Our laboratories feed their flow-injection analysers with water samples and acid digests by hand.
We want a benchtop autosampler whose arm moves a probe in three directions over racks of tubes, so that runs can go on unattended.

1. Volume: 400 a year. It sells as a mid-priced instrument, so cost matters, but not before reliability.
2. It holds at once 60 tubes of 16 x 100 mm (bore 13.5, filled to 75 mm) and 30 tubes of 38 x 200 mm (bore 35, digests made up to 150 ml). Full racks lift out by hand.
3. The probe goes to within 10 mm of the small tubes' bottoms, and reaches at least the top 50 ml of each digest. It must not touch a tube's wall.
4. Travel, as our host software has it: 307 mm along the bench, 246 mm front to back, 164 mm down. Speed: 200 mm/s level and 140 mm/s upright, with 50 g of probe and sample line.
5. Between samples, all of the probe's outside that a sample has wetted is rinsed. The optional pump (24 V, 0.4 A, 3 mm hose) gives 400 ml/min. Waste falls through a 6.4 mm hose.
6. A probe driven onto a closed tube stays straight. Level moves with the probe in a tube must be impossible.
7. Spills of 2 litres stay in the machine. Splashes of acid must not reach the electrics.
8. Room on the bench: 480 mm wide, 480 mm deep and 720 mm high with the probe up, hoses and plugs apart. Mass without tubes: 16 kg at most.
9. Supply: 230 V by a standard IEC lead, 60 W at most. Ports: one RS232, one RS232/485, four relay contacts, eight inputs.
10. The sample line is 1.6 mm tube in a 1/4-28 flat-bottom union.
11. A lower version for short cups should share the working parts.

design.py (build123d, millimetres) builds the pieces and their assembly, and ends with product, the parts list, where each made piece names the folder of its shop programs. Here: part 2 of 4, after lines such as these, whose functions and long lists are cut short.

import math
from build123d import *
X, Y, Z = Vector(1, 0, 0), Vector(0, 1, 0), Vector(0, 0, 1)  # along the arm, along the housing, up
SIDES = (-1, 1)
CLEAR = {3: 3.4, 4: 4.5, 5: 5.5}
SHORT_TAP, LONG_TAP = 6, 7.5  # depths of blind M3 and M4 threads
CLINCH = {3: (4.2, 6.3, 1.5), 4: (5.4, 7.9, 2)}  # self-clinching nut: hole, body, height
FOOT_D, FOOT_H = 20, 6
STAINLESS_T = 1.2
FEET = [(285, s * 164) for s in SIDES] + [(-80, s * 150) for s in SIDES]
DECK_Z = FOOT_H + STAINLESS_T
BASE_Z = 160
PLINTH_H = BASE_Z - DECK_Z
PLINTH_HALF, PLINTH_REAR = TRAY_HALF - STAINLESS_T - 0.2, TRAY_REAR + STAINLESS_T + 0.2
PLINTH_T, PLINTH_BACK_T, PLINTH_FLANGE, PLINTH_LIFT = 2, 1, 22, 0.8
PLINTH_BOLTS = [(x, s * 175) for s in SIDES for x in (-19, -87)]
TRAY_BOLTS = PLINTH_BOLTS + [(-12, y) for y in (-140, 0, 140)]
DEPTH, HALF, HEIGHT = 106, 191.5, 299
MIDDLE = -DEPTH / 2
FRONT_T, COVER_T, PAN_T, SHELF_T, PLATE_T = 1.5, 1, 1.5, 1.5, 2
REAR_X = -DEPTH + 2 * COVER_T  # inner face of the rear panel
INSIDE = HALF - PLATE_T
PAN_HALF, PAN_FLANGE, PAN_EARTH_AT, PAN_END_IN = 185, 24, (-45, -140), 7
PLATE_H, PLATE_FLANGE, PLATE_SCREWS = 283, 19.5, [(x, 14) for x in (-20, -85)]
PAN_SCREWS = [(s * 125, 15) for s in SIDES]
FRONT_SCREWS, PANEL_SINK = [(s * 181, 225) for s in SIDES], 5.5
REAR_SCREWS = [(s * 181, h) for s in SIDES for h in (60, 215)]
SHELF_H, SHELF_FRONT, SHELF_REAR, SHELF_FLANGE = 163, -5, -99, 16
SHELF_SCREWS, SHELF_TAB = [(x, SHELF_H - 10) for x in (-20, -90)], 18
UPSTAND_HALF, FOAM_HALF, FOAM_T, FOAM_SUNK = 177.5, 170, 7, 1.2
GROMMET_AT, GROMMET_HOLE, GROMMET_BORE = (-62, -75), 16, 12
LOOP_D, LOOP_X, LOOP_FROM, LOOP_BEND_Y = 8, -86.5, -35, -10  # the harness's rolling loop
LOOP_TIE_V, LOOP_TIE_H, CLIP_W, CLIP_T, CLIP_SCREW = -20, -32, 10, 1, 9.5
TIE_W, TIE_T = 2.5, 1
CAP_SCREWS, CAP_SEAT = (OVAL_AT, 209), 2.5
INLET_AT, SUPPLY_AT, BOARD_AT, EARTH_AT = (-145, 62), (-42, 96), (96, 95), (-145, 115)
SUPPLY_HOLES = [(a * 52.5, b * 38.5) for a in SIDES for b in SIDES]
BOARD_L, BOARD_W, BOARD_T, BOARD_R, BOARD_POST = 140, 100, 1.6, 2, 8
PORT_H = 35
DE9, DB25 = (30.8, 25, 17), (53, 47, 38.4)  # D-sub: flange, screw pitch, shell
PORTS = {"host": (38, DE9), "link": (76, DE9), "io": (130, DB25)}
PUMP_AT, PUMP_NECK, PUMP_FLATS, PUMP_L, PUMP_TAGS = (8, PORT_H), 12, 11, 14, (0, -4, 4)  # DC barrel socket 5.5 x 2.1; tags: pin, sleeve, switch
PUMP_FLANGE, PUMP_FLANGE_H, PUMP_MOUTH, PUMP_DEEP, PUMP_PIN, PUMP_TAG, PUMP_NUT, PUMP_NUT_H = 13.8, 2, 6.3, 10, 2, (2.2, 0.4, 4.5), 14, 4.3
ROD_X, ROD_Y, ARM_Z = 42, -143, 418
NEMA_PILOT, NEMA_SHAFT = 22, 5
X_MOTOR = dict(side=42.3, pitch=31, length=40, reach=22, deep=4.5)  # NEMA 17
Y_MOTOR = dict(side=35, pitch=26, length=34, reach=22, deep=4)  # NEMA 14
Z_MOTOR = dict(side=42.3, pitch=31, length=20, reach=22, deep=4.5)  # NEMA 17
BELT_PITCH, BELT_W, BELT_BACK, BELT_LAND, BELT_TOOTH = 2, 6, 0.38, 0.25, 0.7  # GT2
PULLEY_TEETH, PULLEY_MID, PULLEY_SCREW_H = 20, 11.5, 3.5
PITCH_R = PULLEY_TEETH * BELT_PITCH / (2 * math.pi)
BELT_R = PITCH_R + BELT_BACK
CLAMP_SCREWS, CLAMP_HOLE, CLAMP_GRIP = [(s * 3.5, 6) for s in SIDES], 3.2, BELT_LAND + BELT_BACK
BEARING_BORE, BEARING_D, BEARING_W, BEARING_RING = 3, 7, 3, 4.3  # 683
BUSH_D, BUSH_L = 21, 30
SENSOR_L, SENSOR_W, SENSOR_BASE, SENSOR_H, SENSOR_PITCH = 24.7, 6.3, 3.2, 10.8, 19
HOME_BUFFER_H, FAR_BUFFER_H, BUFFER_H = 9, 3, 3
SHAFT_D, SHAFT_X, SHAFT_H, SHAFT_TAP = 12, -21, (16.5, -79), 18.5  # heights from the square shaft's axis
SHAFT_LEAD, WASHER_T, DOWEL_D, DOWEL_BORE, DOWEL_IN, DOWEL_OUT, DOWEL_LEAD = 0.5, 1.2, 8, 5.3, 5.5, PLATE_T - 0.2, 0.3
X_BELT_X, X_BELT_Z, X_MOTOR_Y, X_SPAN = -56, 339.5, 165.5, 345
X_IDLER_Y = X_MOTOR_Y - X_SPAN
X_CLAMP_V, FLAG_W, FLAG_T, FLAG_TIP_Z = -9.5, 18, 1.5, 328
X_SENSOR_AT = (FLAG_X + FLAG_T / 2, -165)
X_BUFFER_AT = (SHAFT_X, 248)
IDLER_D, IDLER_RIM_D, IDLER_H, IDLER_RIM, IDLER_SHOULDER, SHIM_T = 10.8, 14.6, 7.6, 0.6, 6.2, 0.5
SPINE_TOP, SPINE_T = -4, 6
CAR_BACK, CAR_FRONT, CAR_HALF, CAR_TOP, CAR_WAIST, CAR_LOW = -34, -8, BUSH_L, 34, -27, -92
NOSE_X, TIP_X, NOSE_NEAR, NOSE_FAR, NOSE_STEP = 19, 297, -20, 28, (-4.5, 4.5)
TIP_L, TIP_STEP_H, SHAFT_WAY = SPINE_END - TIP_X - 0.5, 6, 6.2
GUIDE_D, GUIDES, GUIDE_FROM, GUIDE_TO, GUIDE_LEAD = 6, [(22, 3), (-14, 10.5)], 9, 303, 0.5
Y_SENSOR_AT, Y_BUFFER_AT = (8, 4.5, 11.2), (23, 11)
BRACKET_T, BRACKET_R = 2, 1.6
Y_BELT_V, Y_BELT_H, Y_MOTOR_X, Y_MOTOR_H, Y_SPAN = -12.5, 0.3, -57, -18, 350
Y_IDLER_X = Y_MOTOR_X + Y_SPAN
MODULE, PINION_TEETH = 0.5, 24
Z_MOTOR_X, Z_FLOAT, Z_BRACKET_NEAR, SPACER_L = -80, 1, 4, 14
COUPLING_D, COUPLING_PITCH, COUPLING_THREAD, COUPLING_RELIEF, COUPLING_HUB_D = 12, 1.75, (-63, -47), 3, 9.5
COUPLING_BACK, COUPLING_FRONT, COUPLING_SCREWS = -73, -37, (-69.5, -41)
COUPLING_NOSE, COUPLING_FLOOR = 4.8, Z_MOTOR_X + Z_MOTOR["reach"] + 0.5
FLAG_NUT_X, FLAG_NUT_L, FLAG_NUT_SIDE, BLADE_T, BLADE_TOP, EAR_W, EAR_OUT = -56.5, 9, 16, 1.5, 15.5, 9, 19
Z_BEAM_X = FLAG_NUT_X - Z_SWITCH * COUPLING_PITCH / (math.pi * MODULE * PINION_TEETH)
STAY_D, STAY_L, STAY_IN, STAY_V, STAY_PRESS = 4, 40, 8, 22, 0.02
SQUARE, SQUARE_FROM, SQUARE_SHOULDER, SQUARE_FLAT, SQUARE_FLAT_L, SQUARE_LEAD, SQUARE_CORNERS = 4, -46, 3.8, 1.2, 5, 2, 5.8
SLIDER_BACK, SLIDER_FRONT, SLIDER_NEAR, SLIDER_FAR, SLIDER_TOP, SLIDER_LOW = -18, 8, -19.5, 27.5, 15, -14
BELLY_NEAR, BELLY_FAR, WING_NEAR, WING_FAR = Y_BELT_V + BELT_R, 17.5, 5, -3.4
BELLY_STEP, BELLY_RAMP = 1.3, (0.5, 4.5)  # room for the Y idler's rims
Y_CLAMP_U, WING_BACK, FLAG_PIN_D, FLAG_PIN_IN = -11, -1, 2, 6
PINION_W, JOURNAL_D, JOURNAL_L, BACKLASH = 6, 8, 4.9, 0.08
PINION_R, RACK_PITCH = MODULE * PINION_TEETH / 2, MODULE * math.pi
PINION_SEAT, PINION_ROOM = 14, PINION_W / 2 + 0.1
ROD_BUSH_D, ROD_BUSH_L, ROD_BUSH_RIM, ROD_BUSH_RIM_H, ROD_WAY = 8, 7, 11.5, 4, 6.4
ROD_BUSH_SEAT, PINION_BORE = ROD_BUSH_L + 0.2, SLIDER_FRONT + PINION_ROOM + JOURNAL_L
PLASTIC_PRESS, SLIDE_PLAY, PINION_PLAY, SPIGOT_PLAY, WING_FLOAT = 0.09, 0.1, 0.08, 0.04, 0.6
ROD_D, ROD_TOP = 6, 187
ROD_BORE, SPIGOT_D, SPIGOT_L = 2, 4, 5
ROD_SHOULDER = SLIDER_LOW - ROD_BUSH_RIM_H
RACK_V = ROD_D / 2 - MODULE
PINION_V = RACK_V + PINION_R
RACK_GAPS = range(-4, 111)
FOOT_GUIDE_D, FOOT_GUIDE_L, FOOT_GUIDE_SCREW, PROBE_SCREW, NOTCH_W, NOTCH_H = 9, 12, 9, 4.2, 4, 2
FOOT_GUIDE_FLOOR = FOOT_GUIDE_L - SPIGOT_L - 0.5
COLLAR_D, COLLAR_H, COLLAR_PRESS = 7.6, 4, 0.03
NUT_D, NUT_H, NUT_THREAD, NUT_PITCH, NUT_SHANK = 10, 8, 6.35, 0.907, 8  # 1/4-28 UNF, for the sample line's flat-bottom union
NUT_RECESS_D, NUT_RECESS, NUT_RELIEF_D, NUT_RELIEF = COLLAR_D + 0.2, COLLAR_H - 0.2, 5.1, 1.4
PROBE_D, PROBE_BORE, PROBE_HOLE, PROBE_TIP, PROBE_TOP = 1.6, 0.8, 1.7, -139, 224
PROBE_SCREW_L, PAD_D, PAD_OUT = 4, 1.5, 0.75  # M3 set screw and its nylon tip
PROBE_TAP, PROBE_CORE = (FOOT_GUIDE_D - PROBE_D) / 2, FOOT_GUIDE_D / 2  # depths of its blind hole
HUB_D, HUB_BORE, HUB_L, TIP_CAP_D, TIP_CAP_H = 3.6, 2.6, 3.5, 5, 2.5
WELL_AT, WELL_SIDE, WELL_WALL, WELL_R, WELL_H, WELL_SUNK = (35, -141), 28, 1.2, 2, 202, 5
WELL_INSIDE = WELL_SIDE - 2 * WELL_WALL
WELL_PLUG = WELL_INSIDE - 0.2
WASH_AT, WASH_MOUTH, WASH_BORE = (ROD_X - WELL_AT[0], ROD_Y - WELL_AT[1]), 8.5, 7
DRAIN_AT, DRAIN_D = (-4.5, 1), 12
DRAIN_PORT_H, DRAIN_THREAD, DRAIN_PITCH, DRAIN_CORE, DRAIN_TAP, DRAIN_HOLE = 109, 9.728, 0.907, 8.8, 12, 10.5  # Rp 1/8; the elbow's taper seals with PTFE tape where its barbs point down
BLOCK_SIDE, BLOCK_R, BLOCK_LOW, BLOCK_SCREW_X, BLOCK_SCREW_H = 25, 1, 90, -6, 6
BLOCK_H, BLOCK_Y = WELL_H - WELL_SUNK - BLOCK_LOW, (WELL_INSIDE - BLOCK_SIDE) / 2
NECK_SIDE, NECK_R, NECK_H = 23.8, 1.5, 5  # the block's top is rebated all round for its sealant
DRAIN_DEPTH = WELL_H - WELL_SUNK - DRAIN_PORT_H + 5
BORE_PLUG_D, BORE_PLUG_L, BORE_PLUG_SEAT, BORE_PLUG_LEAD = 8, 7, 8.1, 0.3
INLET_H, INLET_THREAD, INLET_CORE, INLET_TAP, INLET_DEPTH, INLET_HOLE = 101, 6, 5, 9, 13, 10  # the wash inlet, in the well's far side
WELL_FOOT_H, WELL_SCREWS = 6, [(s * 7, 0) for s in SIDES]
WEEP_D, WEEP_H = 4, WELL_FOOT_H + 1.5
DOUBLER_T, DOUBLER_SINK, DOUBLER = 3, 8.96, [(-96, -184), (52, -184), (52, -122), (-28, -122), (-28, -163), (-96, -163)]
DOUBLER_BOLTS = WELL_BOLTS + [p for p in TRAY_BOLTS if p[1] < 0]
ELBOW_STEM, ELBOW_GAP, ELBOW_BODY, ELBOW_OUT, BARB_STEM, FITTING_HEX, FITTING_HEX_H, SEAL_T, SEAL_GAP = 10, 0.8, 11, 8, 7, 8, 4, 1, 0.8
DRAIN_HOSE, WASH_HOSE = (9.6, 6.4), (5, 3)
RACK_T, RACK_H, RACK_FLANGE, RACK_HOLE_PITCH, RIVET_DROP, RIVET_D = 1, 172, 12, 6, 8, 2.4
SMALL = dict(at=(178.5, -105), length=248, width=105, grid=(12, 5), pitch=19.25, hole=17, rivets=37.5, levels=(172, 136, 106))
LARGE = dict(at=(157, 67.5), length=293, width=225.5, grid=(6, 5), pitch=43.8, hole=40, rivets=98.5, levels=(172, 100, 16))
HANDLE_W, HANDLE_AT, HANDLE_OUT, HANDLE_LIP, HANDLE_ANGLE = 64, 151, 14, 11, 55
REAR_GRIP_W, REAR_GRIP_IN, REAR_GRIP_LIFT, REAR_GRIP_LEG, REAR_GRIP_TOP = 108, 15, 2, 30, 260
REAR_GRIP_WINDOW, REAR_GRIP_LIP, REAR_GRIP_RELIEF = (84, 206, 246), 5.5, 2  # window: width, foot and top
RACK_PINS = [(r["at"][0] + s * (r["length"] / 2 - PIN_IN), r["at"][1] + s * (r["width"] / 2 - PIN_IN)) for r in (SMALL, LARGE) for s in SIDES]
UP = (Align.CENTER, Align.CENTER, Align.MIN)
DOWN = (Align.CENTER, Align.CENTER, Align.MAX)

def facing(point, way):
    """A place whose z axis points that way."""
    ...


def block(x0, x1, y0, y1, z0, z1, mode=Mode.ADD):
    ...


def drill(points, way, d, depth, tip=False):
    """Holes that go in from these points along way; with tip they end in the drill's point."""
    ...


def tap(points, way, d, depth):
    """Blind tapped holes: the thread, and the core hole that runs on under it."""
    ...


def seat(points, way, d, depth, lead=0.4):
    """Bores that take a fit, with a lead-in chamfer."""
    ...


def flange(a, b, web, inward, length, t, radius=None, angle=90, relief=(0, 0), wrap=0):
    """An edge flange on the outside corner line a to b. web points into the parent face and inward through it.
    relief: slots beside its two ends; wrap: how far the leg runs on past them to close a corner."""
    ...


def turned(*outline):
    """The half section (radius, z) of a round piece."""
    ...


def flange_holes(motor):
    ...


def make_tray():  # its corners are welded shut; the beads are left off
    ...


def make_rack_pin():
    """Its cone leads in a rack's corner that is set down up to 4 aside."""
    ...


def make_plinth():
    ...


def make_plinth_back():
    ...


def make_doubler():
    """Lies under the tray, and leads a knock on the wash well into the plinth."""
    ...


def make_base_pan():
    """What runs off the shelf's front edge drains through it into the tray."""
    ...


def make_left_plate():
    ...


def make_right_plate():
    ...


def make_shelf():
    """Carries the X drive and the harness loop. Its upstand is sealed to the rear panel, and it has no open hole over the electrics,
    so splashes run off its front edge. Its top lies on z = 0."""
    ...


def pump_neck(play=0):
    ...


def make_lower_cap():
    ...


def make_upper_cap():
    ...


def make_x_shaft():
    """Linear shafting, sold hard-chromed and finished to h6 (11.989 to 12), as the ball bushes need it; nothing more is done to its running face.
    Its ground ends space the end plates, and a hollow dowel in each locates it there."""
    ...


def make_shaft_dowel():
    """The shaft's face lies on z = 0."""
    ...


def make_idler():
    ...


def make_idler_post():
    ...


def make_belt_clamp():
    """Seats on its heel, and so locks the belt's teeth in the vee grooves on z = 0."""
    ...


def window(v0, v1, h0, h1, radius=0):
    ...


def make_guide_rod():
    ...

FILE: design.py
def make_square_shaft():
    """z counts as x does along the arm."""
    root, end, journal, shoulder = CAR_BACK + BEARING_W, TIP_X + BEARING_W, BEARING_BORE / 2, SQUARE_SHOULDER / 2
    with BuildPart() as shaft:
        block(-SQUARE / 2, SQUARE / 2, -SQUARE / 2, SQUARE / 2, root + 1, TIP_X - 1)
        revolve(turned((shoulder, TIP_X - 1), (SQUARE_CORNERS / 2, TIP_X - 1 - SQUARE_LEAD), (SQUARE_CORNERS / 2, TIP_X - 1)), Axis.Z, mode=Mode.SUBTRACT)  # lead-in for the pinion
        revolve(turned((0, SQUARE_FROM), (journal - 0.3, SQUARE_FROM), (journal, SQUARE_FROM + 0.3), (journal, root), (shoulder, root),
                       (shoulder, TIP_X), (journal, TIP_X), (journal, end - 0.3), (journal - 0.3, end), (0, end)), Axis.Z)
        block(SQUARE_FLAT, SQUARE, -SQUARE, SQUARE, COUPLING_SCREWS[1] - SQUARE_FLAT_L / 2, COUPLING_SCREWS[1] + SQUARE_FLAT_L / 2, Mode.SUBTRACT)
    return shaft.part


def make_coupling():
    """Joins the Z motor to the square shaft; its M12 thread drives the flag nut. z counts as x does along the arm."""
    r, hub, nose, (start, end) = COUPLING_D / 2, COUPLING_HUB_D / 2, COUPLING_NOSE / 2, COUPLING_THREAD
    with BuildPart() as coupling:
        revolve(turned((NEMA_SHAFT / 2, COUPLING_BACK), (r, COUPLING_BACK), (r, start - COUPLING_RELIEF), (hub, start - COUPLING_RELIEF), (hub, start), (r, start),
                       (r, end - (r - hub)), (hub, end), (hub, COUPLING_FRONT), (nose, COUPLING_FRONT), (nose, CAR_BACK), (BEARING_BORE / 2, CAR_BACK),
                       (BEARING_BORE / 2, COUPLING_FLOOR), (NEMA_SHAFT / 2, COUPLING_FLOOR)), Axis.Z)
        for z, depth in zip(COUPLING_SCREWS, (r, COUPLING_D)):
            drill([(r, 0, z)], -X, 3, depth)  # M3
    return coupling.part


def flag_nut_outline():
    half = FLAG_NUT_SIDE / 2
    with BuildSketch() as outline:
        Rectangle(FLAG_NUT_SIDE, FLAG_NUT_SIDE)
        Rectangle(BLADE_T, BLADE_TOP, align=(Align.CENTER, Align.MIN))
        Rectangle(EAR_OUT, EAR_W, align=(Align.MIN, Align.CENTER))
        fillet([outline.vertices().sort_by_distance(p)[0] for s in SIDES for p in ((s * BLADE_T / 2, half), (half, s * EAR_W / 2))], 1.6)
    return outline.sketch


def stay_slot():
    with BuildSketch() as slot:
        with Locations((STAY_V - PINION_V, 0)):
            SlotCenterToCenter(WING_FLOAT, STAY_D + SLIDE_PLAY)
    return slot.sketch


def make_flag_nut():
    """Travels 7.6 for the rod's whole stroke. Its blade shades the Z home sensor from the switching point all the way down, so light means that the probe is clear.
    Setting (0.2), thread play (0.2) and drift (0.05) move that point by 10 of the rod's travel at most: there is always light at the top stop,
    and in light the tip is never under z = 249, 25 above the tallest tube."""
    with BuildPart() as nut:
        extrude(flag_nut_outline(), FLAG_NUT_L, dir=Z)
        extrude(stay_slot(), FLAG_NUT_L, dir=Z, mode=Mode.SUBTRACT)
        drill([(0, 0, 0)], Z, COUPLING_D, FLAG_NUT_L)  # M12
    return nut.part


# Slider, rod and probe

def belly_outline(far=BELLY_FAR):
    """The slider's lower part, stepped in front so that it passes the Y idler wherever the tip block sits on its screws."""
    (start, end), step = BELLY_RAMP, BELLY_NEAR + BELLY_STEP
    with BuildSketch() as outline:
        Polygon((SLIDER_BACK, BELLY_NEAR), (start, BELLY_NEAR), (end, step), (SLIDER_FRONT, step), (SLIDER_FRONT, far), (SLIDER_BACK, far), align=None)
    return outline.sketch


def slider_outline():
    """Its upper part, with the wing that reaches over the belt to the second guide rod."""
    with BuildSketch() as outline:
        Polygon((SLIDER_BACK, BELLY_NEAR), (WING_BACK, BELLY_NEAR), (WING_BACK, SLIDER_NEAR), (SLIDER_FRONT, SLIDER_NEAR), (SLIDER_FRONT, SLIDER_FAR), (SLIDER_BACK, SLIDER_FAR), align=None)
        fillet(outline.vertices().sort_by_distance((WING_BACK, BELLY_NEAR))[0], 3)
    return outline.sketch


def wing_slot():
    """The second guide rod only stops the slider from rolling."""
    with BuildSketch(Plane.YZ.offset(SLIDER_FRONT)) as slot:
        with Locations(GUIDES[1]):
            SlotCenterToCenter(WING_FLOAT, GUIDE_D + SLIDE_PLAY)
    return slot.sketch


def make_slider():
    with BuildPart() as slider:
        extrude(Plane.XY.offset(WING_NEAR) * slider_outline(), SLIDER_TOP - WING_NEAR, dir=Z)
        block(SLIDER_BACK, SLIDER_FRONT, BELLY_FAR, SLIDER_FAR, WING_FAR, WING_NEAR)
        extrude(Plane.XY.offset(SLIDER_LOW) * belly_outline(), WING_NEAR - SLIDER_LOW, dir=Z)
        drill([(0, 0, SLIDER_TOP)], -Z, ROD_WAY, SLIDER_TOP - SLIDER_LOW)
        seat([(0, 0, SLIDER_TOP)], -Z, ROD_BUSH_D, ROD_BUSH_SEAT, 0.3)
        seat([(0, 0, SLIDER_LOW)], Z, ROD_BUSH_D, ROD_BUSH_SEAT, 0.3)
        seat([(SLIDER_FRONT, *p) for p in GUIDES], -X, GUIDE_D + SLIDE_PLAY, SLIDER_FRONT - SLIDER_BACK, 0.3)
        extrude(wing_slot(), SLIDER_FRONT - WING_BACK, dir=-X, mode=Mode.SUBTRACT)
        drill([(SLIDER_FRONT, PINION_V, 0)], -X, SHAFT_WAY, SLIDER_FRONT - SLIDER_BACK)
        seat([(SLIDER_FRONT, PINION_V, 0)], -X, PINION_SEAT, PINION_BORE)
        drill([(SLIDER_BACK, *Y_SENSOR_AT[1:])], X, FLAG_PIN_D - 0.05, FLAG_PIN_IN, tip=True)
        tap([(Y_CLAMP_U + u, BELLY_NEAR, Y_BELT_H + h) for u, h in CLAMP_SCREWS], Y, 3, LONG_TAP)
    return slider.part


def make_rod_bush():  # its seat is knurled
    r, bore = (ROD_BUSH_D + PLASTIC_PRESS) / 2, (ROD_D + SLIDE_PLAY) / 2
    with BuildPart() as bush:
        revolve(turned((bore, -ROD_BUSH_L), (r - 0.3, -ROD_BUSH_L), (r, 0.5 - ROD_BUSH_L), (r, 0), (ROD_BUSH_RIM / 2, 0), (ROD_BUSH_RIM / 2, ROD_BUSH_RIM_H - 0.4),
                       (ROD_BUSH_RIM / 2 - 0.4, ROD_BUSH_RIM_H), (bore, ROD_BUSH_RIM_H)), Axis.Z)
    return bush.part


def make_pinion_bush():  # its seat is knurled
    r, bore = (PINION_SEAT + PLASTIC_PRESS) / 2, JOURNAL_D / 2
    with BuildPart() as bush:
        revolve(turned((bore, 0), (r - 0.3, 0), (r, 0.5), (r, JOURNAL_L), (bore, JOURNAL_L)), Axis.Z)
    return bush.part


def make_pinion():
    pressure = math.radians(20)
    base, root, tip = PINION_R * math.cos(pressure), PINION_R - 1.25 * MODULE, PINION_R + MODULE
    involute = lambda a: math.tan(a) - a
    half = lambda r: (RACK_PITCH / 2 - BACKLASH) / (2 * PINION_R) + involute(pressure) - involute(math.acos(min(base / r, 1)))
    spot = lambda r, s: (r * math.cos(half(r)), s * r * math.sin(half(r)))
    with BuildSketch() as tooth:
        with BuildLine():
            for s in SIDES:
                ThreePointArc(spot(base, s), spot(PINION_R, s), spot(tip, s))
            ThreePointArc(spot(tip, -1), (tip, 0), spot(tip, 1))
            Polyline(spot(base, -1), spot(root - 0.2, -1), spot(root - 0.2, 1), spot(base, 1))
        make_face()
    with BuildPart() as pinion:
        with BuildSketch():
            Circle(root)
            with PolarLocations(0, PINION_TEETH):
                add(tooth.sketch)
        extrude(amount=PINION_W / 2, both=True)
        Cylinder((JOURNAL_D - PINION_PLAY) / 2, PINION_W + 2 * JOURNAL_L)
        Box(SQUARE + PINION_PLAY, SQUARE + PINION_PLAY, PINION_W + 2 * JOURNAL_L, mode=Mode.SUBTRACT)
        with Locations(*[facing((0, 0, s * (PINION_W / 2 + JOURNAL_L)), Z * -s) for s in SIDES]):
            Cone(SQUARE_CORNERS / 2, 0, SQUARE_CORNERS / 2, align=UP, mode=Mode.SUBTRACT)  # lead-ins for the square shaft
    return pinion.part


def make_z_rod():
    r, bore, spigot, foot = ROD_D / 2, ROD_BORE / 2, (SPIGOT_D - SPIGOT_PLAY) / 2, ROD_SHOULDER - SPIGOT_L
    width = lambda y: RACK_PITCH / 4 + (y - RACK_V) * math.tan(math.radians(20))
    root = RACK_V - 1.25 * MODULE
    with BuildPart() as rod:
        revolve(turned((bore, foot), (spigot, foot), (spigot, ROD_SHOULDER), (r - 0.3, ROD_SHOULDER), (r, ROD_SHOULDER + 0.3), (r, ROD_TOP - 0.3), (r - 0.3, ROD_TOP),
                       (bore, ROD_TOP)), Axis.Z)  # knurled under the collar
        with BuildSketch(Plane.YZ):
            with Locations(*[(0, k * RACK_PITCH) for k in RACK_GAPS]):
                Polygon((root, -width(root)), (r + 0.1, -width(r + 0.1)), (r + 0.1, width(r + 0.1)), (root, width(root)), align=None)
        extrude(amount=r, both=True, mode=Mode.SUBTRACT)
    return rod.part


def make_probe_guide():
    """A cap screw holds it on the rod. A nylon-tipped set screw, at 0.1 N m, presses the probe into an unbroken seat 4.5 long. The tip spreads at 160 N,
    under half of what dents the hard-drawn tube, and the blind thread ends before the screw's steel can reach it."""
    r, bore, floor = FOOT_GUIDE_D / 2, PROBE_HOLE / 2, FOOT_GUIDE_FLOOR
    with BuildPart() as guide:
        revolve(turned((bore, 0), (r - 0.4, 0), (r, 0.4), (r, FOOT_GUIDE_L), (SPIGOT_D / 2, FOOT_GUIDE_L), (SPIGOT_D / 2, floor), (bore, floor)), Axis.Z)
        drill([(0, -r, FOOT_GUIDE_SCREW)], Y, 3, r)  # M3
        drill([(0, r, PROBE_SCREW)], -Y, 3, PROBE_TAP)  # M3, blind
        drill([(0, r, PROBE_SCREW)], -Y, 2.5, PROBE_CORE, tip=True)
        with BuildSketch():
            SlotCenterPoint((0, -r / 2), (0, 0), NOTCH_W)
        extrude(amount=NOTCH_H, mode=Mode.SUBTRACT)
    return guide.part


def make_collar():
    """The rod's lower stop."""
    r, bore = COLLAR_D / 2, (ROD_D - COLLAR_PRESS) / 2
    with BuildPart() as collar:
        revolve(turned((bore, 0), (r, 0), (r, COLLAR_H - 0.3), (r - 0.3, COLLAR_H), (bore, COLLAR_H)), Axis.Z)
    return collar.part


def make_probe_nut():
    """Slides up the probe and screws into the sample line's union, where it presses the ferrule on the port's floor.
    Until then its knurled head lies over the collar."""
    r, shank, neck, bore, recess, top = NUT_D / 2, NUT_THREAD / 2, NUT_RELIEF_D / 2, PROBE_HOLE / 2, NUT_RECESS_D / 2, NUT_H + NUT_SHANK
    with BuildPart() as nut:
        revolve(turned((recess, 0), (r, 0), (r, NUT_H - 0.5), (r - 0.5, NUT_H), (neck, NUT_H), (neck, NUT_H + NUT_RELIEF), (shank, NUT_H + NUT_RELIEF),
                       (shank, top - 0.6), (shank - 0.6, top), (bore, top), (bore, NUT_RECESS), (recess, NUT_RECESS)), Axis.Z)
    return nut.part


def make_probe():
    """Hard-drawn capillary."""
    with BuildPart() as probe:
        Cylinder(PROBE_D / 2, PROBE_TOP - PROBE_TIP, align=UP)
        Hole(PROBE_BORE / 2)
    return probe.part


# Wash well

def well_inside():
    with BuildSketch() as inside:
        RectangleRounded(WELL_INSIDE, WELL_INSIDE, WELL_R - WELL_WALL)
    return inside.sketch


def block_neck():
    with BuildSketch() as neck:
        RectangleRounded(NECK_SIDE, NECK_SIDE, NECK_R)
    return neck.sketch


def make_well_tube():
    """Its leg is dry; a weep hole that reaches below the foot's top airs it, and shows a leak."""
    half = WELL_SIDE / 2
    with BuildPart() as tube:
        with BuildSketch():
            RectangleRounded(WELL_SIDE, WELL_SIDE, WELL_R)
            add(well_inside(), mode=Mode.SUBTRACT)
        extrude(amount=WELL_H)
        drill([(DRAIN_AT[0], -half, DRAIN_PORT_H)], Y, DRAIN_HOLE, 3)
        drill([(WASH_AT[0], half, INLET_H)], -Y, INLET_HOLE, 3)
        drill([(BLOCK_SCREW_X, half, BLOCK_LOW + BLOCK_SCREW_H)], -Y, CLEAR[4], 3)
        drill([(-half, 0, WEEP_H)], X, WEEP_D, 3)
    return tube.part


def make_port_block():
    """Rinse enters the small bore under the probe's lowest reach, wells over its mouth and crosses the sunk top into the large one.
    At 440 ml/min it stands 2.4 deep there, under a rim of 5; the elbow passes 640 ml/min."""
    half = BLOCK_SIDE / 2
    port, inlet = (DRAIN_AT[0], BLOCK_Y - half, DRAIN_PORT_H - BLOCK_LOW), (WASH_AT[0], BLOCK_Y + half, INLET_H - BLOCK_LOW)
    with BuildPart() as ports:
        extrude(window(-half, half, BLOCK_Y - half, BLOCK_Y + half, BLOCK_R), BLOCK_H - NECK_H, dir=Z)
        extrude(Plane.XY.offset(BLOCK_H) * block_neck(), NECK_H, dir=-Z)
        seat([(*WASH_AT, BLOCK_H)], -Z, WASH_BORE, BLOCK_H, (WASH_MOUTH - WASH_BORE) / 2)
        seat([(*WASH_AT, 0)], Z, BORE_PLUG_SEAT, BORE_PLUG_L, BORE_PLUG_LEAD)
        drill([(*WASH_AT, 0)], Z, BORE_PLUG_SEAT, BORE_PLUG_L, tip=True)
        drill([inlet], -Y, INLET_THREAD, INLET_TAP)  # M6
        drill([inlet], -Y, INLET_CORE, INLET_DEPTH, tip=True)
        drill([(*DRAIN_AT, BLOCK_H)], -Z, DRAIN_D, DRAIN_DEPTH, tip=True)
        drill([port], Y, DRAIN_THREAD, DRAIN_TAP)
        drill([port], Y, DRAIN_CORE, DRAIN_TAP + 2 * DRAIN_PITCH, tip=True)
        tap([(BLOCK_SCREW_X, BLOCK_Y + half, BLOCK_SCREW_H)], -Y, 4, LONG_TAP + 0.5)
    return ports.part


def make_bore_plug():
    """Closes the wash bore, which is drilled from both ends."""
    with BuildPart() as plug:
        Cylinder(BORE_PLUG_D / 2, BORE_PLUG_L, align=UP)
    return plug.part


def make_block_seal():
    """Sealant that fills the rebate between port block and tube, struck off flush. It carries no load."""
    with BuildPart() as seal:
        with BuildSketch():
            add(well_inside())
            add(block_neck(), mode=Mode.SUBTRACT)
        extrude(amount=-NECK_H)
    return seal.part


def make_well_foot():
    with BuildPart() as foot:
        extrude(window(-WELL_PLUG / 2, WELL_PLUG / 2, -WELL_PLUG / 2, WELL_PLUG / 2, 1), WELL_FOOT_H, dir=Z)
        drill([(*p, 0) for p in WELL_SCREWS], Z, 4, WELL_FOOT_H)  # M4
    return foot.part


# Racks

def rack_end(rack):
    """An end plate; its outer face lies on x = 0. The columns of holes set the decks' heights."""
    t, half = RACK_T, rack["width"] / 2
    with BuildPart() as end:
        block(-t, 0, -half, half, 0, RACK_H)
        for s in SIDES:
            flange((0, s * half, 0), (0, s * half, RACK_H), Y * -s, -X, RACK_FLANGE, t)
        drill([(0, s * rack["rivets"], z) for s in SIDES for z in range(RACK_H - RIVET_DROP, 5, -RACK_HOLE_PITCH)], -X, RIVET_D + 0.1, t)
    return end.part


def rack_deck(rack, hole):
    """A deck or floor with its four edges folded down; its top lies on z = 0."""
    t, half, end = RACK_T, rack["width"] / 2, rack["length"] / 2 - RACK_T
    narrow, side = half - 2 * t, end - RACK_FLANGE - 1
    with BuildPart() as deck:
        with BuildSketch():
            Rectangle(2 * end, 2 * narrow)
            if hole:
                with GridLocations(rack["pitch"], rack["pitch"], *rack["grid"]):
                    Circle(hole / 2, mode=Mode.SUBTRACT)
        extrude(amount=-t)
        for s in SIDES:
            flange((-side, s * half, 0), (side, s * half, 0), Y * -s, -Z, RACK_FLANGE, t)
            flange((s * end, -narrow, 0), (s * end, narrow, 0), X * -s, -Z, RACK_FLANGE, t)
        drill([(-end, s * rack["rivets"], -RIVET_DROP) for s in SIDES], X, RIVET_D + 0.1, 2 * end)
    return deck.part


def make_small_rack_end():
    return rack_end(SMALL)


def make_large_rack_end():
    return rack_end(LARGE)


def make_small_rack_deck():
    return rack_deck(SMALL, SMALL["hole"])


def make_large_rack_deck():
    return rack_deck(LARGE, LARGE["hole"])


def make_small_rack_floor():
    return rack_deck(SMALL, 2.5)


def make_large_rack_floor():
    return rack_deck(LARGE, 0)


def make_handle():
    t, half = RACK_T, HANDLE_W / 2
    with BuildPart() as handle:
        block(0, HANDLE_OUT, -half, half, -t, 0)
        flange((0, -half, 0), (0, half, 0), X, -Z, RACK_FLANGE, t)
        flange((HANDLE_OUT, -half, 0), (HANDLE_OUT, half, 0), -X, -Z, HANDLE_LIP, t, angle=HANDLE_ANGLE)
        fillet(handle.edges().filter_by(lambda e: abs(e.length - t) < 0.01 and e.center().X > HANDLE_OUT + 4), 2.5)
    return handle.part


def make_rear_grip():
    """Stands on the large rack's rear end plate, whose outer face lies on x = 0. Its window opens over the tubes' rims,
    and it stays behind the probe's reach and clear of the first tubes."""
    t, half, inner, base = STAINLESS_T, REAR_GRIP_W / 2, -REAR_GRIP_IN, RACK_H + REAR_GRIP_LIFT
    wide, low, high = REAR_GRIP_WINDOW
    lip = wide / 2 - REAR_GRIP_RELIEF
    with BuildPart() as grip:
        block(inner, t, -half, half, base, base + t)
        flange((t, -half, base + t), (t, half, base + t), -X, -Z, REAR_GRIP_LEG, t)
        flange((inner, -half, base), (inner, half, base), X, Z, REAR_GRIP_TOP - base, t)
        block(inner, inner + t, -wide / 2, wide / 2, low, high, Mode.SUBTRACT)
        fillet(grip.edges().filter_by(lambda e: abs(e.length - t) < 0.01 and e.center().Z > REAR_GRIP_TOP - 1), 8)
        flange((inner, -lip, high), (inner, lip, high), Z, X, REAR_GRIP_LIP, t, relief=(REAR_GRIP_RELIEF, REAR_GRIP_RELIEF))
    return grip.part


# Bought parts

def cross_recess(top, size):
    with Locations((0, 0, top)):
        Box(size, 0.8, 1.4, align=DOWN, mode=Mode.SUBTRACT)
        Box(0.8, size, 1.4, align=DOWN, mode=Mode.SUBTRACT)


def hex_socket(top, flats, depth):
    with BuildSketch(Plane.XY.offset(top)) as socket:
        RegularPolygon(flats / 2, 6, major_radius=False)
    extrude(socket.sketch, -depth, mode=Mode.SUBTRACT)


def make_button_screw(d, length):
    head, tall, key = {3: (5.7, 1.65, 2), 4: (7.6, 2.2, 2.5), 5: (9.5, 2.75, 3)}[d]  # ISO 7380
    with BuildPart() as screw:
        with BuildSketch(Plane.XZ):
            with BuildLine():
                Polyline((0.4 * d, tall), (0, tall), (0, -length), (0.38 * d, -length), (d / 2, 0.12 * d - length), (d / 2, 0), (head / 2, 0), (head / 2, 0.15 * tall))
                RadiusArc((head / 2, 0.15 * tall), (0.4 * d, tall), -0.7 * head)
            make_face()
        revolve(axis=Axis.Z)
        hex_socket(tall, key, 0.6 * tall)
    return screw.part


def make_pan_screw(length, socket=False):
    with BuildPart() as screw:
        with BuildSketch(Plane.XZ):
            with BuildLine():
                Polyline((1.6, 2.4), (0, 2.4), (0, -length), (1.14, -length), (1.5, 0.36 - length), (1.5, 0), (2.8, 0), (2.8, 1.1))
                RadiusArc((2.8, 1.1), (1.6, 2.4), -1.6)
            make_face()
        revolve(axis=Axis.Z)
        if socket:
            hex_socket(2.4, 2.5, 1.4)
        else:
            cross_recess(2.4, 2.8)  # ISO 7045
    return screw.part


def make_sunk_screw(d, length, head):
    r = d / 2
    with BuildPart() as screw:
        revolve(turned((0, 0), (0, -length), (0.8 * r, -length), (r, 0.2 * r - length), (r, r - head / 2), (head / 2, 0)), Axis.Z)
        if head > 2 * d:
            hex_socket(0, d / 2 + 0.5, 0.37 * d)  # ISO 10642
        else:
            cross_recess(0, 2.6)  # ISO 7046
    return screw.part


def make_set_screw(length):
    with BuildPart() as screw:  # ISO 4026 M3
        revolve(turned((0, 0), (0, -length), (1.14, -length), (1.5, 0.36 - length), (1.5, 0)), Axis.Z)
        hex_socket(0, 1.5, 1.5)
    return screw.part


def make_padded_screw():
    """The probe's set screw. Its nylon tip stands PAD_OUT out of the steel, and ends on z = 0."""
    with BuildPart() as screw:
        with Locations((0, 0, PROBE_SCREW_L)):
            add(make_set_screw(PROBE_SCREW_L - PAD_OUT))
        Cylinder(PAD_D / 2, PAD_OUT, align=UP)
    return screw.part


def make_socket_screw(length):
    with BuildPart() as screw:  # ISO 4762 M3
        revolve(turned((0, 3), (0, -length), (1.14, -length), (1.5, 0.36 - length), (1.5, 0), (2.75, 0), (2.75, 2.7), (2.5, 3)), Axis.Z)
        hex_socket(3, 2.5, 1.65)
    return screw.part


def make_ring(bore, d, tall):
    with BuildPart() as ring:
        Cylinder(d / 2, tall, align=UP)
        if bore:
            Hole(bore / 2)
    return ring.part


def make_hexagon(bore, flats, tall):
    with BuildPart() as hexagon:
        with BuildSketch():
            RegularPolygon(flats / 2, 6, major_radius=False)
            Circle(bore / 2, mode=Mode.SUBTRACT)
        extrude(amount=tall)
    return hexagon.part


def make_clinch_nut(d):
    hole, body, tall = CLINCH[d]
    with BuildPart() as nut:
        revolve(turned((d / 2, -0.9), (hole / 2, -0.9), (hole / 2, 0), (body / 2, 0), (body / 2, tall), (d / 2, tall)), Axis.Z)
    return nut.part


def make_outer_ring():
    r, w = BEARING_D / 2, BEARING_W
    with BuildPart() as ring:
        revolve(turned((2.95, 0), (r, 0), (r, w), (2.95, w), (2.95, w - 0.3), (2.25, w - 0.3), (2.25, 0.3), (2.95, 0.3)), Axis.Z)
    return ring.part


def make_rivet():
    r, grip = RIVET_D / 2, 2 * RACK_T
    with BuildPart() as rivet:
        revolve(turned((0.7, 0.8), (1.6, 0.7), (2.5, 0.3), (2.5, 0), (r, 0), (r, -grip), (1.7, -grip), (1.8, -grip - 1), (1.3, -grip - 2.4), (0, -grip - 2.4), (0, 0), (0.7, 0)), Axis.Z)
    return rivet.part


def make_dome_nut():
    with BuildPart() as nut:  # DIN 1587 M3
        add(make_hexagon(3, 5.5, 2.4))
        with BuildSketch(Plane.XZ):
            with BuildLine():
                Polyline((0, 6), (0, 4.5), (1.5, 3.6), (1.5, 2.4), (2.6, 2.4), (2.6, 3.4))
                RadiusArc((2.6, 3.4), (0, 6), -2.6)
            make_face()
        revolve(axis=Axis.Z)
    return nut.part


def make_dowel(d, length):
    with BuildPart() as dowel:  # ISO 2338
        Cylinder(d / 2, length, align=UP)
        chamfer(dowel.edges().filter_by(GeomType.CIRCLE), d / 10)
    return dowel.part


def make_foot():
    with BuildPart() as foot:
        revolve(turned((1.7, 0), (FOOT_D / 2, 0), (FOOT_D / 2 - 1.5, -FOOT_H), (4, -FOOT_H), (4, -2.5), (1.7, -2.5)), Axis.Z)
    return foot.part


def make_buffer(d, tall, stem=0):
    with BuildPart() as buffer:
        Cone(0.42 * d, d / 2, tall, align=DOWN)
        if stem:
            Cylinder(1.6, stem, align=UP)
    return buffer.part


def make_foam():
    """Drawn at its free size, across the gap of 5 between the shelf's upstand and the rear panel."""
    with BuildPart() as foam:
        block(FOAM_SUNK - FOAM_T, FOAM_SUNK, -FOAM_HALF, FOAM_HALF, -FOAM_T, 0)
    return foam.part


def make_clip():
    """A P-clip round the harness; its legs lie on z = 0."""
    r = LOOP_D / 2
    with BuildPart() as clip:
        with BuildSketch(Plane.XZ):
            Rectangle(CLIP_SCREW + 4.5, 2 * CLIP_T, align=Align.MIN)
            with Locations((0, r + CLIP_T)):
                Circle(r + CLIP_T)
                Circle(r, mode=Mode.SUBTRACT)
        extrude(amount=CLIP_W / 2, both=True)
        drill([(CLIP_SCREW, 0, 0)], Z, CLEAR[3], 2 * CLIP_T)
    return clip.part


def make_grommet(hole, way, t, lip):
    r, bore = hole / 2, way / 2
    with BuildPart() as grommet:
        revolve(turned((bore, 2), (r + lip, 2), (r + lip, 0), (r, 0), (r, -t), (r + lip, -t), (r + lip, -t - 2), (bore, -t - 2)), Axis.Z)
    return grommet.part

def make_tie(t):
    """A cable tie through two holes in a sheet below z = 0, and round the harness that lies on it."""
    r = LOOP_D / 2
    with BuildPart() as tie:
        with BuildSketch(Plane.XZ):
            for grow, mode in ((TIE_T, Mode.ADD), (0, Mode.SUBTRACT)):
                with Locations((0, r)):
                    Circle(r + grow, mode=mode)
                    Rectangle(2 * (r + grow), r + t + grow, align=(Align.CENTER, Align.MAX), mode=mode)
        extrude(amount=TIE_W / 2, both=True)
        block(-2.2, 2.2, -2.3, 2.3, -t - 3.5, -t)
    return tie.part


def make_motor(size):
    """A stepper: the flange lies on z = 0, the socket for its lead at -y."""
    side, length = size["side"], size["length"]
    cap = min(8, length / 4)
    with BuildPart() as motor:
        for top, tall, corner in ((0, cap, 4), (-cap, length - 2 * cap, 5), (cap - length, cap, 4)):
            with BuildSketch(Plane.XY.offset(top)) as section:
                Rectangle(side, side)
                chamfer(section.vertices(), corner)
            extrude(amount=-tall)
        Cylinder(NEMA_PILOT / 2, 2, align=UP)
        block(-6, 6, -side / 2 - 3, -side / 2, 1 - length, 8 - length)
        drill([(0, 0, 2)], -Z, NEMA_SHAFT + 0.2, 9)
        drill([(*p, 0) for p in flange_holes(size)], -Z, 3, size["deep"])
    return motor.part


def make_motor_shaft(size):
    r, reach = NEMA_SHAFT / 2, size["reach"]
    with BuildPart() as shaft:
        revolve(turned((0, -6.8), (r, -6.8), (r, reach - 0.3), (r - 0.3, reach), (0, reach)), Axis.Z)
        block(2, 3, -3, 3, reach - 15, reach, Mode.SUBTRACT)
    return shaft.part


def make_pulley():
    tips = PITCH_R - BELT_LAND
    with BuildPart() as pulley:
        with BuildSketch(Plane.XY.offset(8)):
            Circle(tips)
            with PolarLocations(tips, PULLEY_TEETH, 180 / PULLEY_TEETH):
                Polygon((0.3, 0.75), (-0.75, 0.45), (-0.75, -0.45), (0.3, -0.75), align=None, mode=Mode.SUBTRACT)
        extrude(amount=7)
        Cylinder(8, 8, align=UP)
        with Locations((0, 0, 15)):
            Cylinder(8, 1, align=UP)
        Hole(NEMA_SHAFT / 2)
        for way in (X, Y):
            drill([way * 8 + Z * PULLEY_SCREW_H], -way, 3, 7)
    return pulley.part


def make_belt(span):
    """An endless GT2 belt round a pulley at the origin and an idler at x = span."""
    def spot(s, r):
        turn = PULLEY_TEETH * BELT_PITCH / 2
        if s < span:
            return s, r
        if s < span + turn:
            return span + r * math.sin((s - span) / PITCH_R), r * math.cos((s - span) / PITCH_R)
        if s < 2 * span + turn:
            return 2 * span + turn - s, -r
        return -r * math.sin((s - 2 * span - turn) / PITCH_R), -r * math.cos((s - 2 * span - turn) / PITCH_R)
    land = PITCH_R - BELT_LAND
    tooth = ((-0.62, land), (-0.3, land - BELT_TOOTH), (0.3, land - BELT_TOOTH), (0.62, land))
    with BuildPart() as belt:
        with BuildSketch():
            with Locations((span / 2, 0)):
                SlotCenterToCenter(span, 2 * BELT_R)
            Polygon(*[spot((k + 0.5) * BELT_PITCH + u, r) for k in range(span + PULLEY_TEETH) for u, r in tooth][::-1], align=None, mode=Mode.SUBTRACT)
        extrude(amount=BELT_W / 2, both=True)
    return belt.part


def make_sensor():
    with BuildPart() as sensor:
        with BuildSketch():
            SlotOverall(SENSOR_L, SENSOR_W)
        extrude(amount=SENSOR_BASE)
        Box(12, SENSOR_W, SENSOR_H, align=UP)
        block(-1.55, 1.55, -SENSOR_W, SENSOR_W, SENSOR_BASE, SENSOR_H, Mode.SUBTRACT)
        drill([(s * SENSOR_PITCH / 2, 0, 0) for s in SIDES], Z, 3.2, SENSOR_BASE)
    return sensor.part


def make_supply():
    with BuildPart() as supply:
        block(-47.5, 64.5, -48.5, 48.5, 0, 30)
        block(-64.5, 64.5, -48.5, 48.5, 0, 1.5)
        block(-62.5, -47.5, -45, 23, 0, 17)  # terminals: L, N, earth, two minus, two plus
        with Locations(*[(-55, -44.25 + 9.5 * k, 0) for k in range(8)]):
            Box(15, 1.5, 25, align=UP)
        with Locations((8.5, 0, 30)):
            with GridLocations(12, 12, 8, 7):
                Cylinder(3, 2, mode=Mode.SUBTRACT)
        block(-64.5, -47.5, 30, 48.5, 0, 4)
        drill([(*p, 0) for p in SUPPLY_HOLES], Z, 3, 3.5)
    return supply.part


def make_inlet():
    with BuildPart() as inlet:
        with BuildSketch():
            RectangleRounded(31, 51.5, 2)
            SlotOverall(50, 10)
        extrude(amount=3)
        with BuildSketch():
            RectangleRounded(27.1, 47.1, 2.3)
        extrude(amount=-24)
        with BuildSketch(Plane.XY.offset(3)):
            Polygon((-12.3, -21.8), (12.3, -21.8), (12.3, -10.2), (7.3, -5.2), (-7.3, -5.2), (-12.3, -10.2), align=None)
        extrude(amount=-16.5, mode=Mode.SUBTRACT)
        with Locations((-7, -15.5, -14), (7, -15.5, -14), (0, -11.5, -14)):
            Box(2, 4, 15.5, align=UP)
        with Locations((0, -11.5, -24), (-4, 17.5, -24), (4, 17.5, -24)):
            Box(0.8, 4.8, 16)  # tabs: earth, and L and N after fuse and switch
        block(-11.5, 11.5, -3.2, 3.8, 3, 3.6)  # fuse drawer
        with BuildSketch(Plane.XZ.offset(-14)):
            Polygon((-8.8, 3), (8.8, 3), (8.8, 6.6), (0, 4), (-8.8, 3.8), align=None)  # rocker
        extrude(amount=6.3, both=True)
        with Locations(*[(s * 20, 0, 3) for s in SIDES]):
            CounterSinkHole(CLEAR[3] / 2, 3.36, 3, 90)
    return inlet.part


def make_port(size):
    """A D-sub socket; its flange lies on z = 0 and its shell points to +z."""
    with BuildPart() as port:
        with BuildSketch():
            RectangleRounded(size[0], 12.5, 1)
        extrude(amount=-1)
        with BuildSketch() as shell:
            Trapezoid(size[2], 8.3, 80)
            fillet(shell.vertices(), 2)
        extrude(shell.sketch, 6, both=True)
        with Locations(*[(s * size[1] / 2, 0, 0) for s in SIDES]):
            Cylinder(2.5, 5, align=DOWN)
        drill([(s * size[1] / 2, 0, 0) for s in SIDES], -Z, 3, 5)
        ways = round((size[2] - 3) / 2.77)
        drill([((k - (ways - 1 - row) / 2) * 2.77, 2.84 * row - 1.42, 6) for row in (0, 1) for k in range(ways - row)], -Z, 1.1, 4)
    return port.part


def make_pump_socket():
    """Its flange lies on z = 0; the body insulates both poles from the panel."""
    with BuildPart() as socket:
        extrude(pump_neck(), PUMP_L, dir=-Z)
        Cylinder(PUMP_FLANGE / 2, PUMP_FLANGE_H, align=UP)
        chamfer(socket.edges().group_by(Axis.Z)[-1], 0.5)
        drill([(0, 0, PUMP_FLANGE_H)], -Z, PUMP_MOUTH, PUMP_DEEP)
    return socket.part


def make_pump_contacts():
    wide, thick, long = PUMP_TAG
    with BuildPart() as contacts:
        with Locations((0, 0, PUMP_FLANGE_H - PUMP_DEEP)):
            Cylinder(PUMP_PIN / 2, PUMP_DEEP - 1, align=UP)
        fillet(contacts.edges().group_by(Axis.Z)[-1], 0.3 * PUMP_PIN)
        with Locations(*[(0, y, -PUMP_L) for y in PUMP_TAGS]):
            Box(wide, thick, long, align=DOWN)
        drill([(0, -PUMP_NECK / 2, -PUMP_L - 0.65 * long)], Y, 0.56 * wide, PUMP_NECK)  # wire eyes
    return contacts.part


def make_pump_nut():
    """It lies as for a panel 2 thick."""
    with BuildPart() as nut:
        with BuildSketch(Plane.XY.offset(-2)):
            RegularPolygon(PUMP_NUT / 2, 6, major_radius=False, rotation=30)
            Circle(PUMP_NECK / 2 + 0.02, mode=Mode.SUBTRACT)
        extrude(amount=-PUMP_NUT_H)
    return nut.part


def make_jack_screw():
    with BuildPart() as screw:
        add(make_hexagon(2.8, 4.75, 4.8))
        Cylinder(1.5, 6, align=DOWN)
    return screw.part


def make_earth_tag():
    with BuildPart() as tag:
        add(make_ring(4.3, 8, 0.8))
        block(-2, 2, -16, -3, 0, 0.8)
        block(-2, 2, -16, -9, 0, 3)
    return tag.part


def make_tip_cap():
    """The ferrule, whose face lies on z = 0. Its steel lock ring crimps the sleeve onto the probe."""
    r, sleeve, bore = TIP_CAP_D / 2, HUB_BORE / 2, PROBE_D / 2
    with BuildPart() as cap:
        revolve(turned((bore, 0), (r - 0.8, 0), (r, -0.8), (r, -TIP_CAP_H), (sleeve, -TIP_CAP_H), (sleeve, -TIP_CAP_H - HUB_L), (bore, -TIP_CAP_H - HUB_L)), Axis.Z)
    return cap.part


def barbs(place, hose):
    """A tail with two barbs for a hose of that bore, along the place's z axis."""
    with Locations(place):
        Cylinder(hose / 2, hose / 2, align=UP)
    with Locations(*[place * Pos(0, 0, k * hose) for k in (0.5, 1.25)]):
        Cone(0.56 * hose, 0.47 * hose, 0.75 * hose, align=UP)


def make_elbow():
    """Its body stands on z = 0, and the barbs point to -y."""
    hose = DRAIN_HOSE[1]
    with BuildPart() as elbow:
        Cylinder(DRAIN_THREAD / 2, ELBOW_STEM, align=DOWN)
        Cylinder(ELBOW_BODY / 2, ELBOW_OUT + hose / 2 + 1, align=UP)
        with Locations(facing((0, 0, ELBOW_OUT), -Y)):
            Cylinder(hose / 2 + 0.6, ELBOW_OUT, align=UP)
        barbs(facing((0, -ELBOW_OUT, ELBOW_OUT), -Y), hose)
        drill([(0, 0, -ELBOW_STEM)], Z, 6, ELBOW_STEM + ELBOW_OUT + 0.35 * hose)
        drill([(0, 0, ELBOW_OUT)], -Y, 0.65 * hose, ELBOW_OUT + 2 * hose)
    return elbow.part


def make_wash_barb():
    """Its hexagon stands on z = 0, with the thread below."""
    hose = WASH_HOSE[1]
    with BuildPart() as fitting:
        add(make_hexagon(hose / 2, FITTING_HEX, FITTING_HEX_H))
        Cylinder(INLET_THREAD / 2, BARB_STEM, align=DOWN)
        barbs(Pos(0, 0, FITTING_HEX_H), hose)
        Hole(0.33 * hose)
    return fitting.part


def make_hose(size, through, leaving):
    """A hose, at its free size, that is pushed 2 bores deep onto barbs that point down from the origin."""
    start = Vector(0, 0, -2.2 * size[1])
    with BuildPart() as hose:
        with BuildLine() as way:
            Spline(start, *through, tangents=(-Z, leaving), tangent_scalars=(1, 1))
        with BuildSketch(Plane(start)) as wall:
            Circle(size[0] / 2)
            Circle(size[1] / 2, mode=Mode.SUBTRACT)
        sweep(path=way.line)
        extrude(wall.sketch, -start.Z, dir=Z)
    return hose.part


# Places of the sub-assemblies

def frame(origin, x_dir, z_dir):
    return Plane(origin, x_dir, z_dir).location


def spots(base, points, way):
    return [base * facing(p, way) for p in points]


def both(make):
    """The places that make gives for the left and the right side."""
    return [place for s in SIDES for place in make(s)]


if __name__ == "__main__":
    tray, housing, arm, well = Pos(0, 0, FOOT_H), Pos(0, 0, BASE_Z), Pos(0, ROD_Y, ARM_Z), Pos(*WELL_AT, DECK_Z)
    shelf, slider, deck = housing * Pos(0, 0, SHELF_H), arm * Pos(ROD_X, 0, 0), Pos(0, 0, DECK_Z)
    rear_out = REAR_X - COVER_T
    inlet = housing * frame((rear_out, *INLET_AT), -Y, -X)
    supply = housing * frame((REAR_X, *SUPPLY_AT), Y, X)
    board = housing * frame((rear_out + BOARD_POST, *BOARD_AT), Y, X)
    earth, pan_earth = housing * frame((REAR_X, *EARTH_AT), Y, X), housing * frame((*PAN_EARTH_AT, PAN_T), -Y, Z)
    earth_tags = [earth, earth * Pos(0, 0, 4.9) * Rot(0, 0, 90), pan_earth]
    clip, tie = shelf * Pos(LOOP_X, LOOP_FROM, 0), arm * frame((LOOP_X + LOOP_D / 2, LOOP_TIE_V, LOOP_TIE_H), Z, -X)
    pump_socket = housing * frame((rear_out, *PUMP_AT), -Y, -X)
    ports = {name: housing * frame((REAR_X, y, PORT_H), -Y, -X) for name, (y, size) in PORTS.items()}
    caps = [housing * frame((MIDDLE, s * HALF, 0), X * -s, Y * s) for s in SIDES]
    x_motor = shelf * Pos(X_BELT_X, X_MOTOR_Y, -SHELF_T)
    shaft_ends = both(lambda s: spots(Pos(0, 0, ARM_Z), [(SHAFT_X, s * HALF, h) for h in SHAFT_H], Y * s))
    y_motor = arm * frame((Y_MOTOR_X, Y_BELT_V, Y_MOTOR_H), -Y, Z)
    z_motor = arm * frame((Z_MOTOR_X, PINION_V, 0), -Z, X)
    z_line, slant = arm * frame((0, PINION_V, 0), Y + Z, X), Y + Z
    pulleys = [Pos(X_BELT_X, X_MOTOR_Y, X_BELT_Z - PULLEY_MID), arm * frame((Y_MOTOR_X, Y_BELT_V, Y_BELT_H - PULLEY_MID), -X, Z)]
    idlers = [Pos(X_BELT_X, X_IDLER_Y, X_BELT_Z - IDLER_H / 2), arm * Pos(Y_IDLER_X, Y_BELT_V, Y_BELT_H - IDLER_H / 2)]
    bearings = [i * Pos(0, 0, k * BEARING_W) for i in idlers for k in (0, 1)] + [z_line * Pos(0, 0, x) for x in (CAR_BACK, TIP_X)]
    sensors = [shelf * Pos(*X_SENSOR_AT, 0), arm * frame(Y_SENSOR_AT, Y, X), arm * frame((Z_BEAM_X, PINION_V, CAR_TOP - SPACER_L), Y, -Z)]
    x_clamp = frame((X_BELT_X + PITCH_R - BELT_LAND, ROD_Y + X_CLAMP_V, X_BELT_Z), -Y, -X)
    y_clamp = slider * frame((Y_CLAMP_U, Y_BELT_V + PITCH_R - BELT_LAND, Y_BELT_H), X, -Y)
    probe_clamp = slider * facing((0, PROBE_D / 2, ROD_SHOULDER - FOOT_GUIDE_L + PROBE_SCREW), Y)
    drain_elbow = well * frame((DRAIN_AT[0], -WELL_SIDE / 2 - ELBOW_GAP, DRAIN_PORT_H), X, -Y)
    wash_barb = well * frame((WASH_AT[0], WELL_INSIDE / 2 + SEAL_GAP, INLET_H), X, Y)
    drain_start, wash_start = (drain_elbow * Pos(0, -ELBOW_OUT, ELBOW_OUT)).position, Plane((wash_barb * Pos(0, 0, FITTING_HEX_H)).position, X, -Y)
    # Both hoses are stowed on the large rack's floor. In use they leave over the tray's left lip: one falls to the waste drum, the other comes from the wash pump.
    drain_way = [(20, -175, 76), (-5, -194, 68), (-38, -195, 70), (-66, -196, 85), (-76, -197, 108), (-63, -199, 129), (-35, -200, 137), (-2, -200, 130),
                 (33, -190, 108), (66, -176, 87), (92, -155, 72), (110, -100, 50), (140, -35, 35), (195, 15, 29.5), (225, 55, 28.5), (212, 90, 28.3), (170, 110, 28.3), (125, 119, 28.3)]
    wash_way = [(44, -80, 96), (46, -30, 64), (25, 15, 46), (18, 60, 31), (20, 92, 26.5), (38, 119, 26), (70, 130, 26)]
    small, large = deck * Pos(*SMALL["at"]), deck * Pos(*LARGE["at"])
    ends = lambda place, rack: [place * Rot(0, 0, turn) * Pos(rack["length"] / 2, 0, 0) for turn in (0, 180)]
    rivets = lambda place, rack: [p for end in ends(place, rack) for p in spots(end, [(0, s * rack["rivets"], z - RIVET_DROP) for z in rack["levels"] for s in SIDES], X)]
    on_flange = lambda motor, size, t: spots(motor, [(*p, t) for p in flange_holes(size)], Z)
    on_ears = lambda sensor, z, way=Z: spots(sensor, [(s * SENSOR_PITCH / 2, 0, z) for s in SIDES], way)

    nut3, nut4, foot, pin, rivet, sensor = make_clinch_nut(3), make_clinch_nut(4), make_foot(), make_rack_pin(), make_rivet(), make_sensor()
    button = {size: make_button_screw(*size) for size in ((3, 4), (3, 5), (3, 6), (3, 8), (3, 10), (3, 12), (3, 16), (4, 6), (4, 8), (4, 12), (5, 20))}
    pan = {length: make_pan_screw(length) for length in (6, 8)}
    set_screw = {length: make_set_screw(length) for length in (4, 5)}
    panel_screw, inlet_screw, doubler_screw = make_sunk_screw(3, 6, PANEL_SINK), make_sunk_screw(3, 8, 6.72), make_sunk_screw(4, 10, DOUBLER_SINK)
    cap_screw, jack_screw = make_pan_screw(8, socket=True), make_jack_screw()
    stud, earth_tag, lock_washer, earth_nut = make_ring(0, 4, 16), make_earth_tag(), make_ring(4.1, 7.6, 0.9), make_hexagon(4, 7, 3.2)
    lower_cap, upper_cap, x_shaft, guide_rod, idler, pulley = make_lower_cap(), make_upper_cap(), make_x_shaft(), make_guide_rod(), make_idler(), make_pulley()
    ball_bush, shaft_dowel, shaft_washer = make_ring(SHAFT_D, BUSH_D, BUSH_L), make_shaft_dowel(), make_ring(5.3, 15, WASHER_T)
    inner_ring, outer_ring, shim = make_ring(BEARING_BORE, BEARING_RING, BEARING_W), make_outer_ring(), make_ring(3, 5, SHIM_T)
    standoff, spacer, small_port, belt_clamp = make_ring(3, CLINCH[3][0], BOARD_POST), make_hexagon(3, 5.5, SPACER_L), make_port(DE9), make_belt_clamp()
    rod_bush, pinion_bush, handle = make_rod_bush(), make_pinion_bush(), make_handle()
    small_end, large_end, small_deck, large_deck = make_small_rack_end(), make_large_rack_end(), make_small_rack_deck(), make_large_rack_deck()

    assembly = Compound(children=[
        tray * make_tray(),  # Tray-1
        *[deck * Pos(*p) * nut3 for p in FEET],  # Foot nut
        *[tray * Pos(*p) * foot for p in FEET],  # Foot
        *[p * button[3, 6] for p in spots(tray, [(*p, -2.5) for p in FEET], -Z)],  # Foot screw
        *[deck * Pos(*p) * pin for p in RACK_PINS],  # Rack pin
        *[p * button[3, 6] for p in spots(tray, [(*p, 0) for p in RACK_PINS], -Z)],  # Pin screw
        deck * make_plinth(),  # Plinth-1
        deck * Pos(PLINTH_REAR, 0, PLINTH_T) * make_plinth_back(),  # Plinth back-1
        *[p * nut4 for p in spots(deck, [(*p, PLINTH_H - PLINTH_T) for p in PLINTH_BOLTS], -Z) + spots(deck, [(*p, PLINTH_T) for p in TRAY_BOLTS], Z)],  # Plinth nut
        *[p * button[4, 6] for p in spots(tray, [(*p, 0) for p in TRAY_BOLTS if p not in DOUBLER_BOLTS], -Z)],  # Tray screw
        tray * Pos(0, 0, -DOUBLER_T) * make_doubler(),  # Doubler-1
        *[p * doubler_screw for p in spots(tray, [(*p, -DOUBLER_T) for p in DOUBLER_BOLTS], -Z)],  # Doubler screw
        housing * make_base_pan(),  # Base pan-1
        *[p * nut3 for x, way in ((-FRONT_T - PAN_T, -X), (REAR_X + PAN_T, X)) for p in spots(housing, [(x, *p) for p in PAN_SCREWS], way)],  # Pan nut
        *[p * nut4 for p in both(lambda s: spots(housing, [(x, s * (INSIDE - PAN_T), h) for x, h in PLATE_SCREWS], Y * -s))],  # Pan end nut
        housing * Pos(0, -HALF, 0) * make_left_plate(),  # Left plate-1
        housing * Pos(0, HALF, 0) * make_right_plate(),  # Right plate-1
        *[p * nut3 for p in both(lambda s: spots(housing, [(MIDDLE, s * INSIDE, h) for h in CAP_SCREWS], Y * -s)
                                 + spots(housing, [(-FRONT_T - PLATE_T, y, h) for y, h in FRONT_SCREWS if y * s > 0], -X)
                                 + spots(housing, [(REAR_X + PLATE_T, y, h) for y, h in REAR_SCREWS if y * s > 0], X))],  # Plate nut
        *[housing * Pos(*p, PAN_T) * button[4, 8] for p in PLINTH_BOLTS],  # Chassis screw
        *[p * button[4, 6] for p in both(lambda s: spots(housing, [(x, s * HALF, h) for x, h in PLATE_SCREWS], Y * s))],  # Plate screw
        housing * facing((X_BUFFER_AT[0], -INSIDE, X_BUFFER_AT[1]), -Y) * make_buffer(12, HOME_BUFFER_H),  # Home buffer-1
        housing * facing((X_BUFFER_AT[0], INSIDE, X_BUFFER_AT[1]), Y) * make_buffer(8, FAR_BUFFER_H),  # Far buffer-1
        shelf * make_shelf(),  # Shelf-1
        *[p * nut3 for p in both(lambda s: spots(housing, [(x, s * (INSIDE - SHELF_T), h) for x, h in SHELF_SCREWS], Y * -s)) + on_ears(sensors[0], -SHELF_T, -Z)
          + spots(clip, [(CLIP_SCREW, 0, -SHELF_T)], -Z)],  # Shelf nut
        *[p * button[3, 6] for p in both(lambda s: spots(housing, [(x, s * HALF, h) for x, h in SHELF_SCREWS], Y * s))],  # Shelf screw
        shelf * Pos(*GROMMET_AT) * make_grommet(GROMMET_HOLE, GROMMET_BORE, SHELF_T, 2.5),  # Grommet-1
        shelf * Pos(SHELF_REAR, 0, SHELF_FLANGE) * make_foam(),  # Shelf seal-1
        clip * make_clip(),  # Loop clip-1
        clip * Pos(CLIP_SCREW, 0, 2 * CLIP_T) * button[3, 6],  # Clip screw-1
        x_motor * make_motor(X_MOTOR),  # X motor-1
        x_motor * make_motor_shaft(X_MOTOR),  # X motor shaft-1
        *[p * button[3, 5] for p in on_flange(x_motor, X_MOTOR, SHELF_T)],  # X motor screw
        *[p * button[3, 5] for p in on_flange(y_motor, Y_MOTOR, BRACKET_T)],  # Y motor screw
        *[p * button[3, 6] for p in on_flange(z_motor, Z_MOTOR, BRACKET_T)],  # Motor screw
        *[p * pulley for p in pulleys],  # Pulley
        *[p * facing(way * out + Z * PULLEY_SCREW_H, way) * set_screw[5] for p in pulleys for way, out in ((X, 7), (Y, 7.5))],  # Pulley screw
        shelf * Pos(X_BELT_X, X_IDLER_Y, 0) * make_idler_post(),  # Idler post-1
        shelf * facing((X_BELT_X, X_IDLER_Y, -SHELF_T), -Z) * button[3, 6],  # Post screw-1
        *[p * idler for p in idlers],  # Idler
        *[p * Pos(0, 0, -SHIM_T) * shim for p in idlers],  # Shim
        idlers[0] * Pos(0, 0, 2 * BEARING_W) * button[3, 12],  # Idler screw-1
        idlers[1] * Pos(0, 0, 2 * BEARING_W) * button[3, 16],  # Y idler screw-1
        arm * facing((Y_IDLER_X, Y_BELT_V, SPINE_TOP - SPINE_T), -Z) * make_dome_nut(),  # Idler nut-1
        *[p * inner_ring for p in bearings],  # Inner ring
        *[p * outer_ring for p in bearings],  # Outer ring
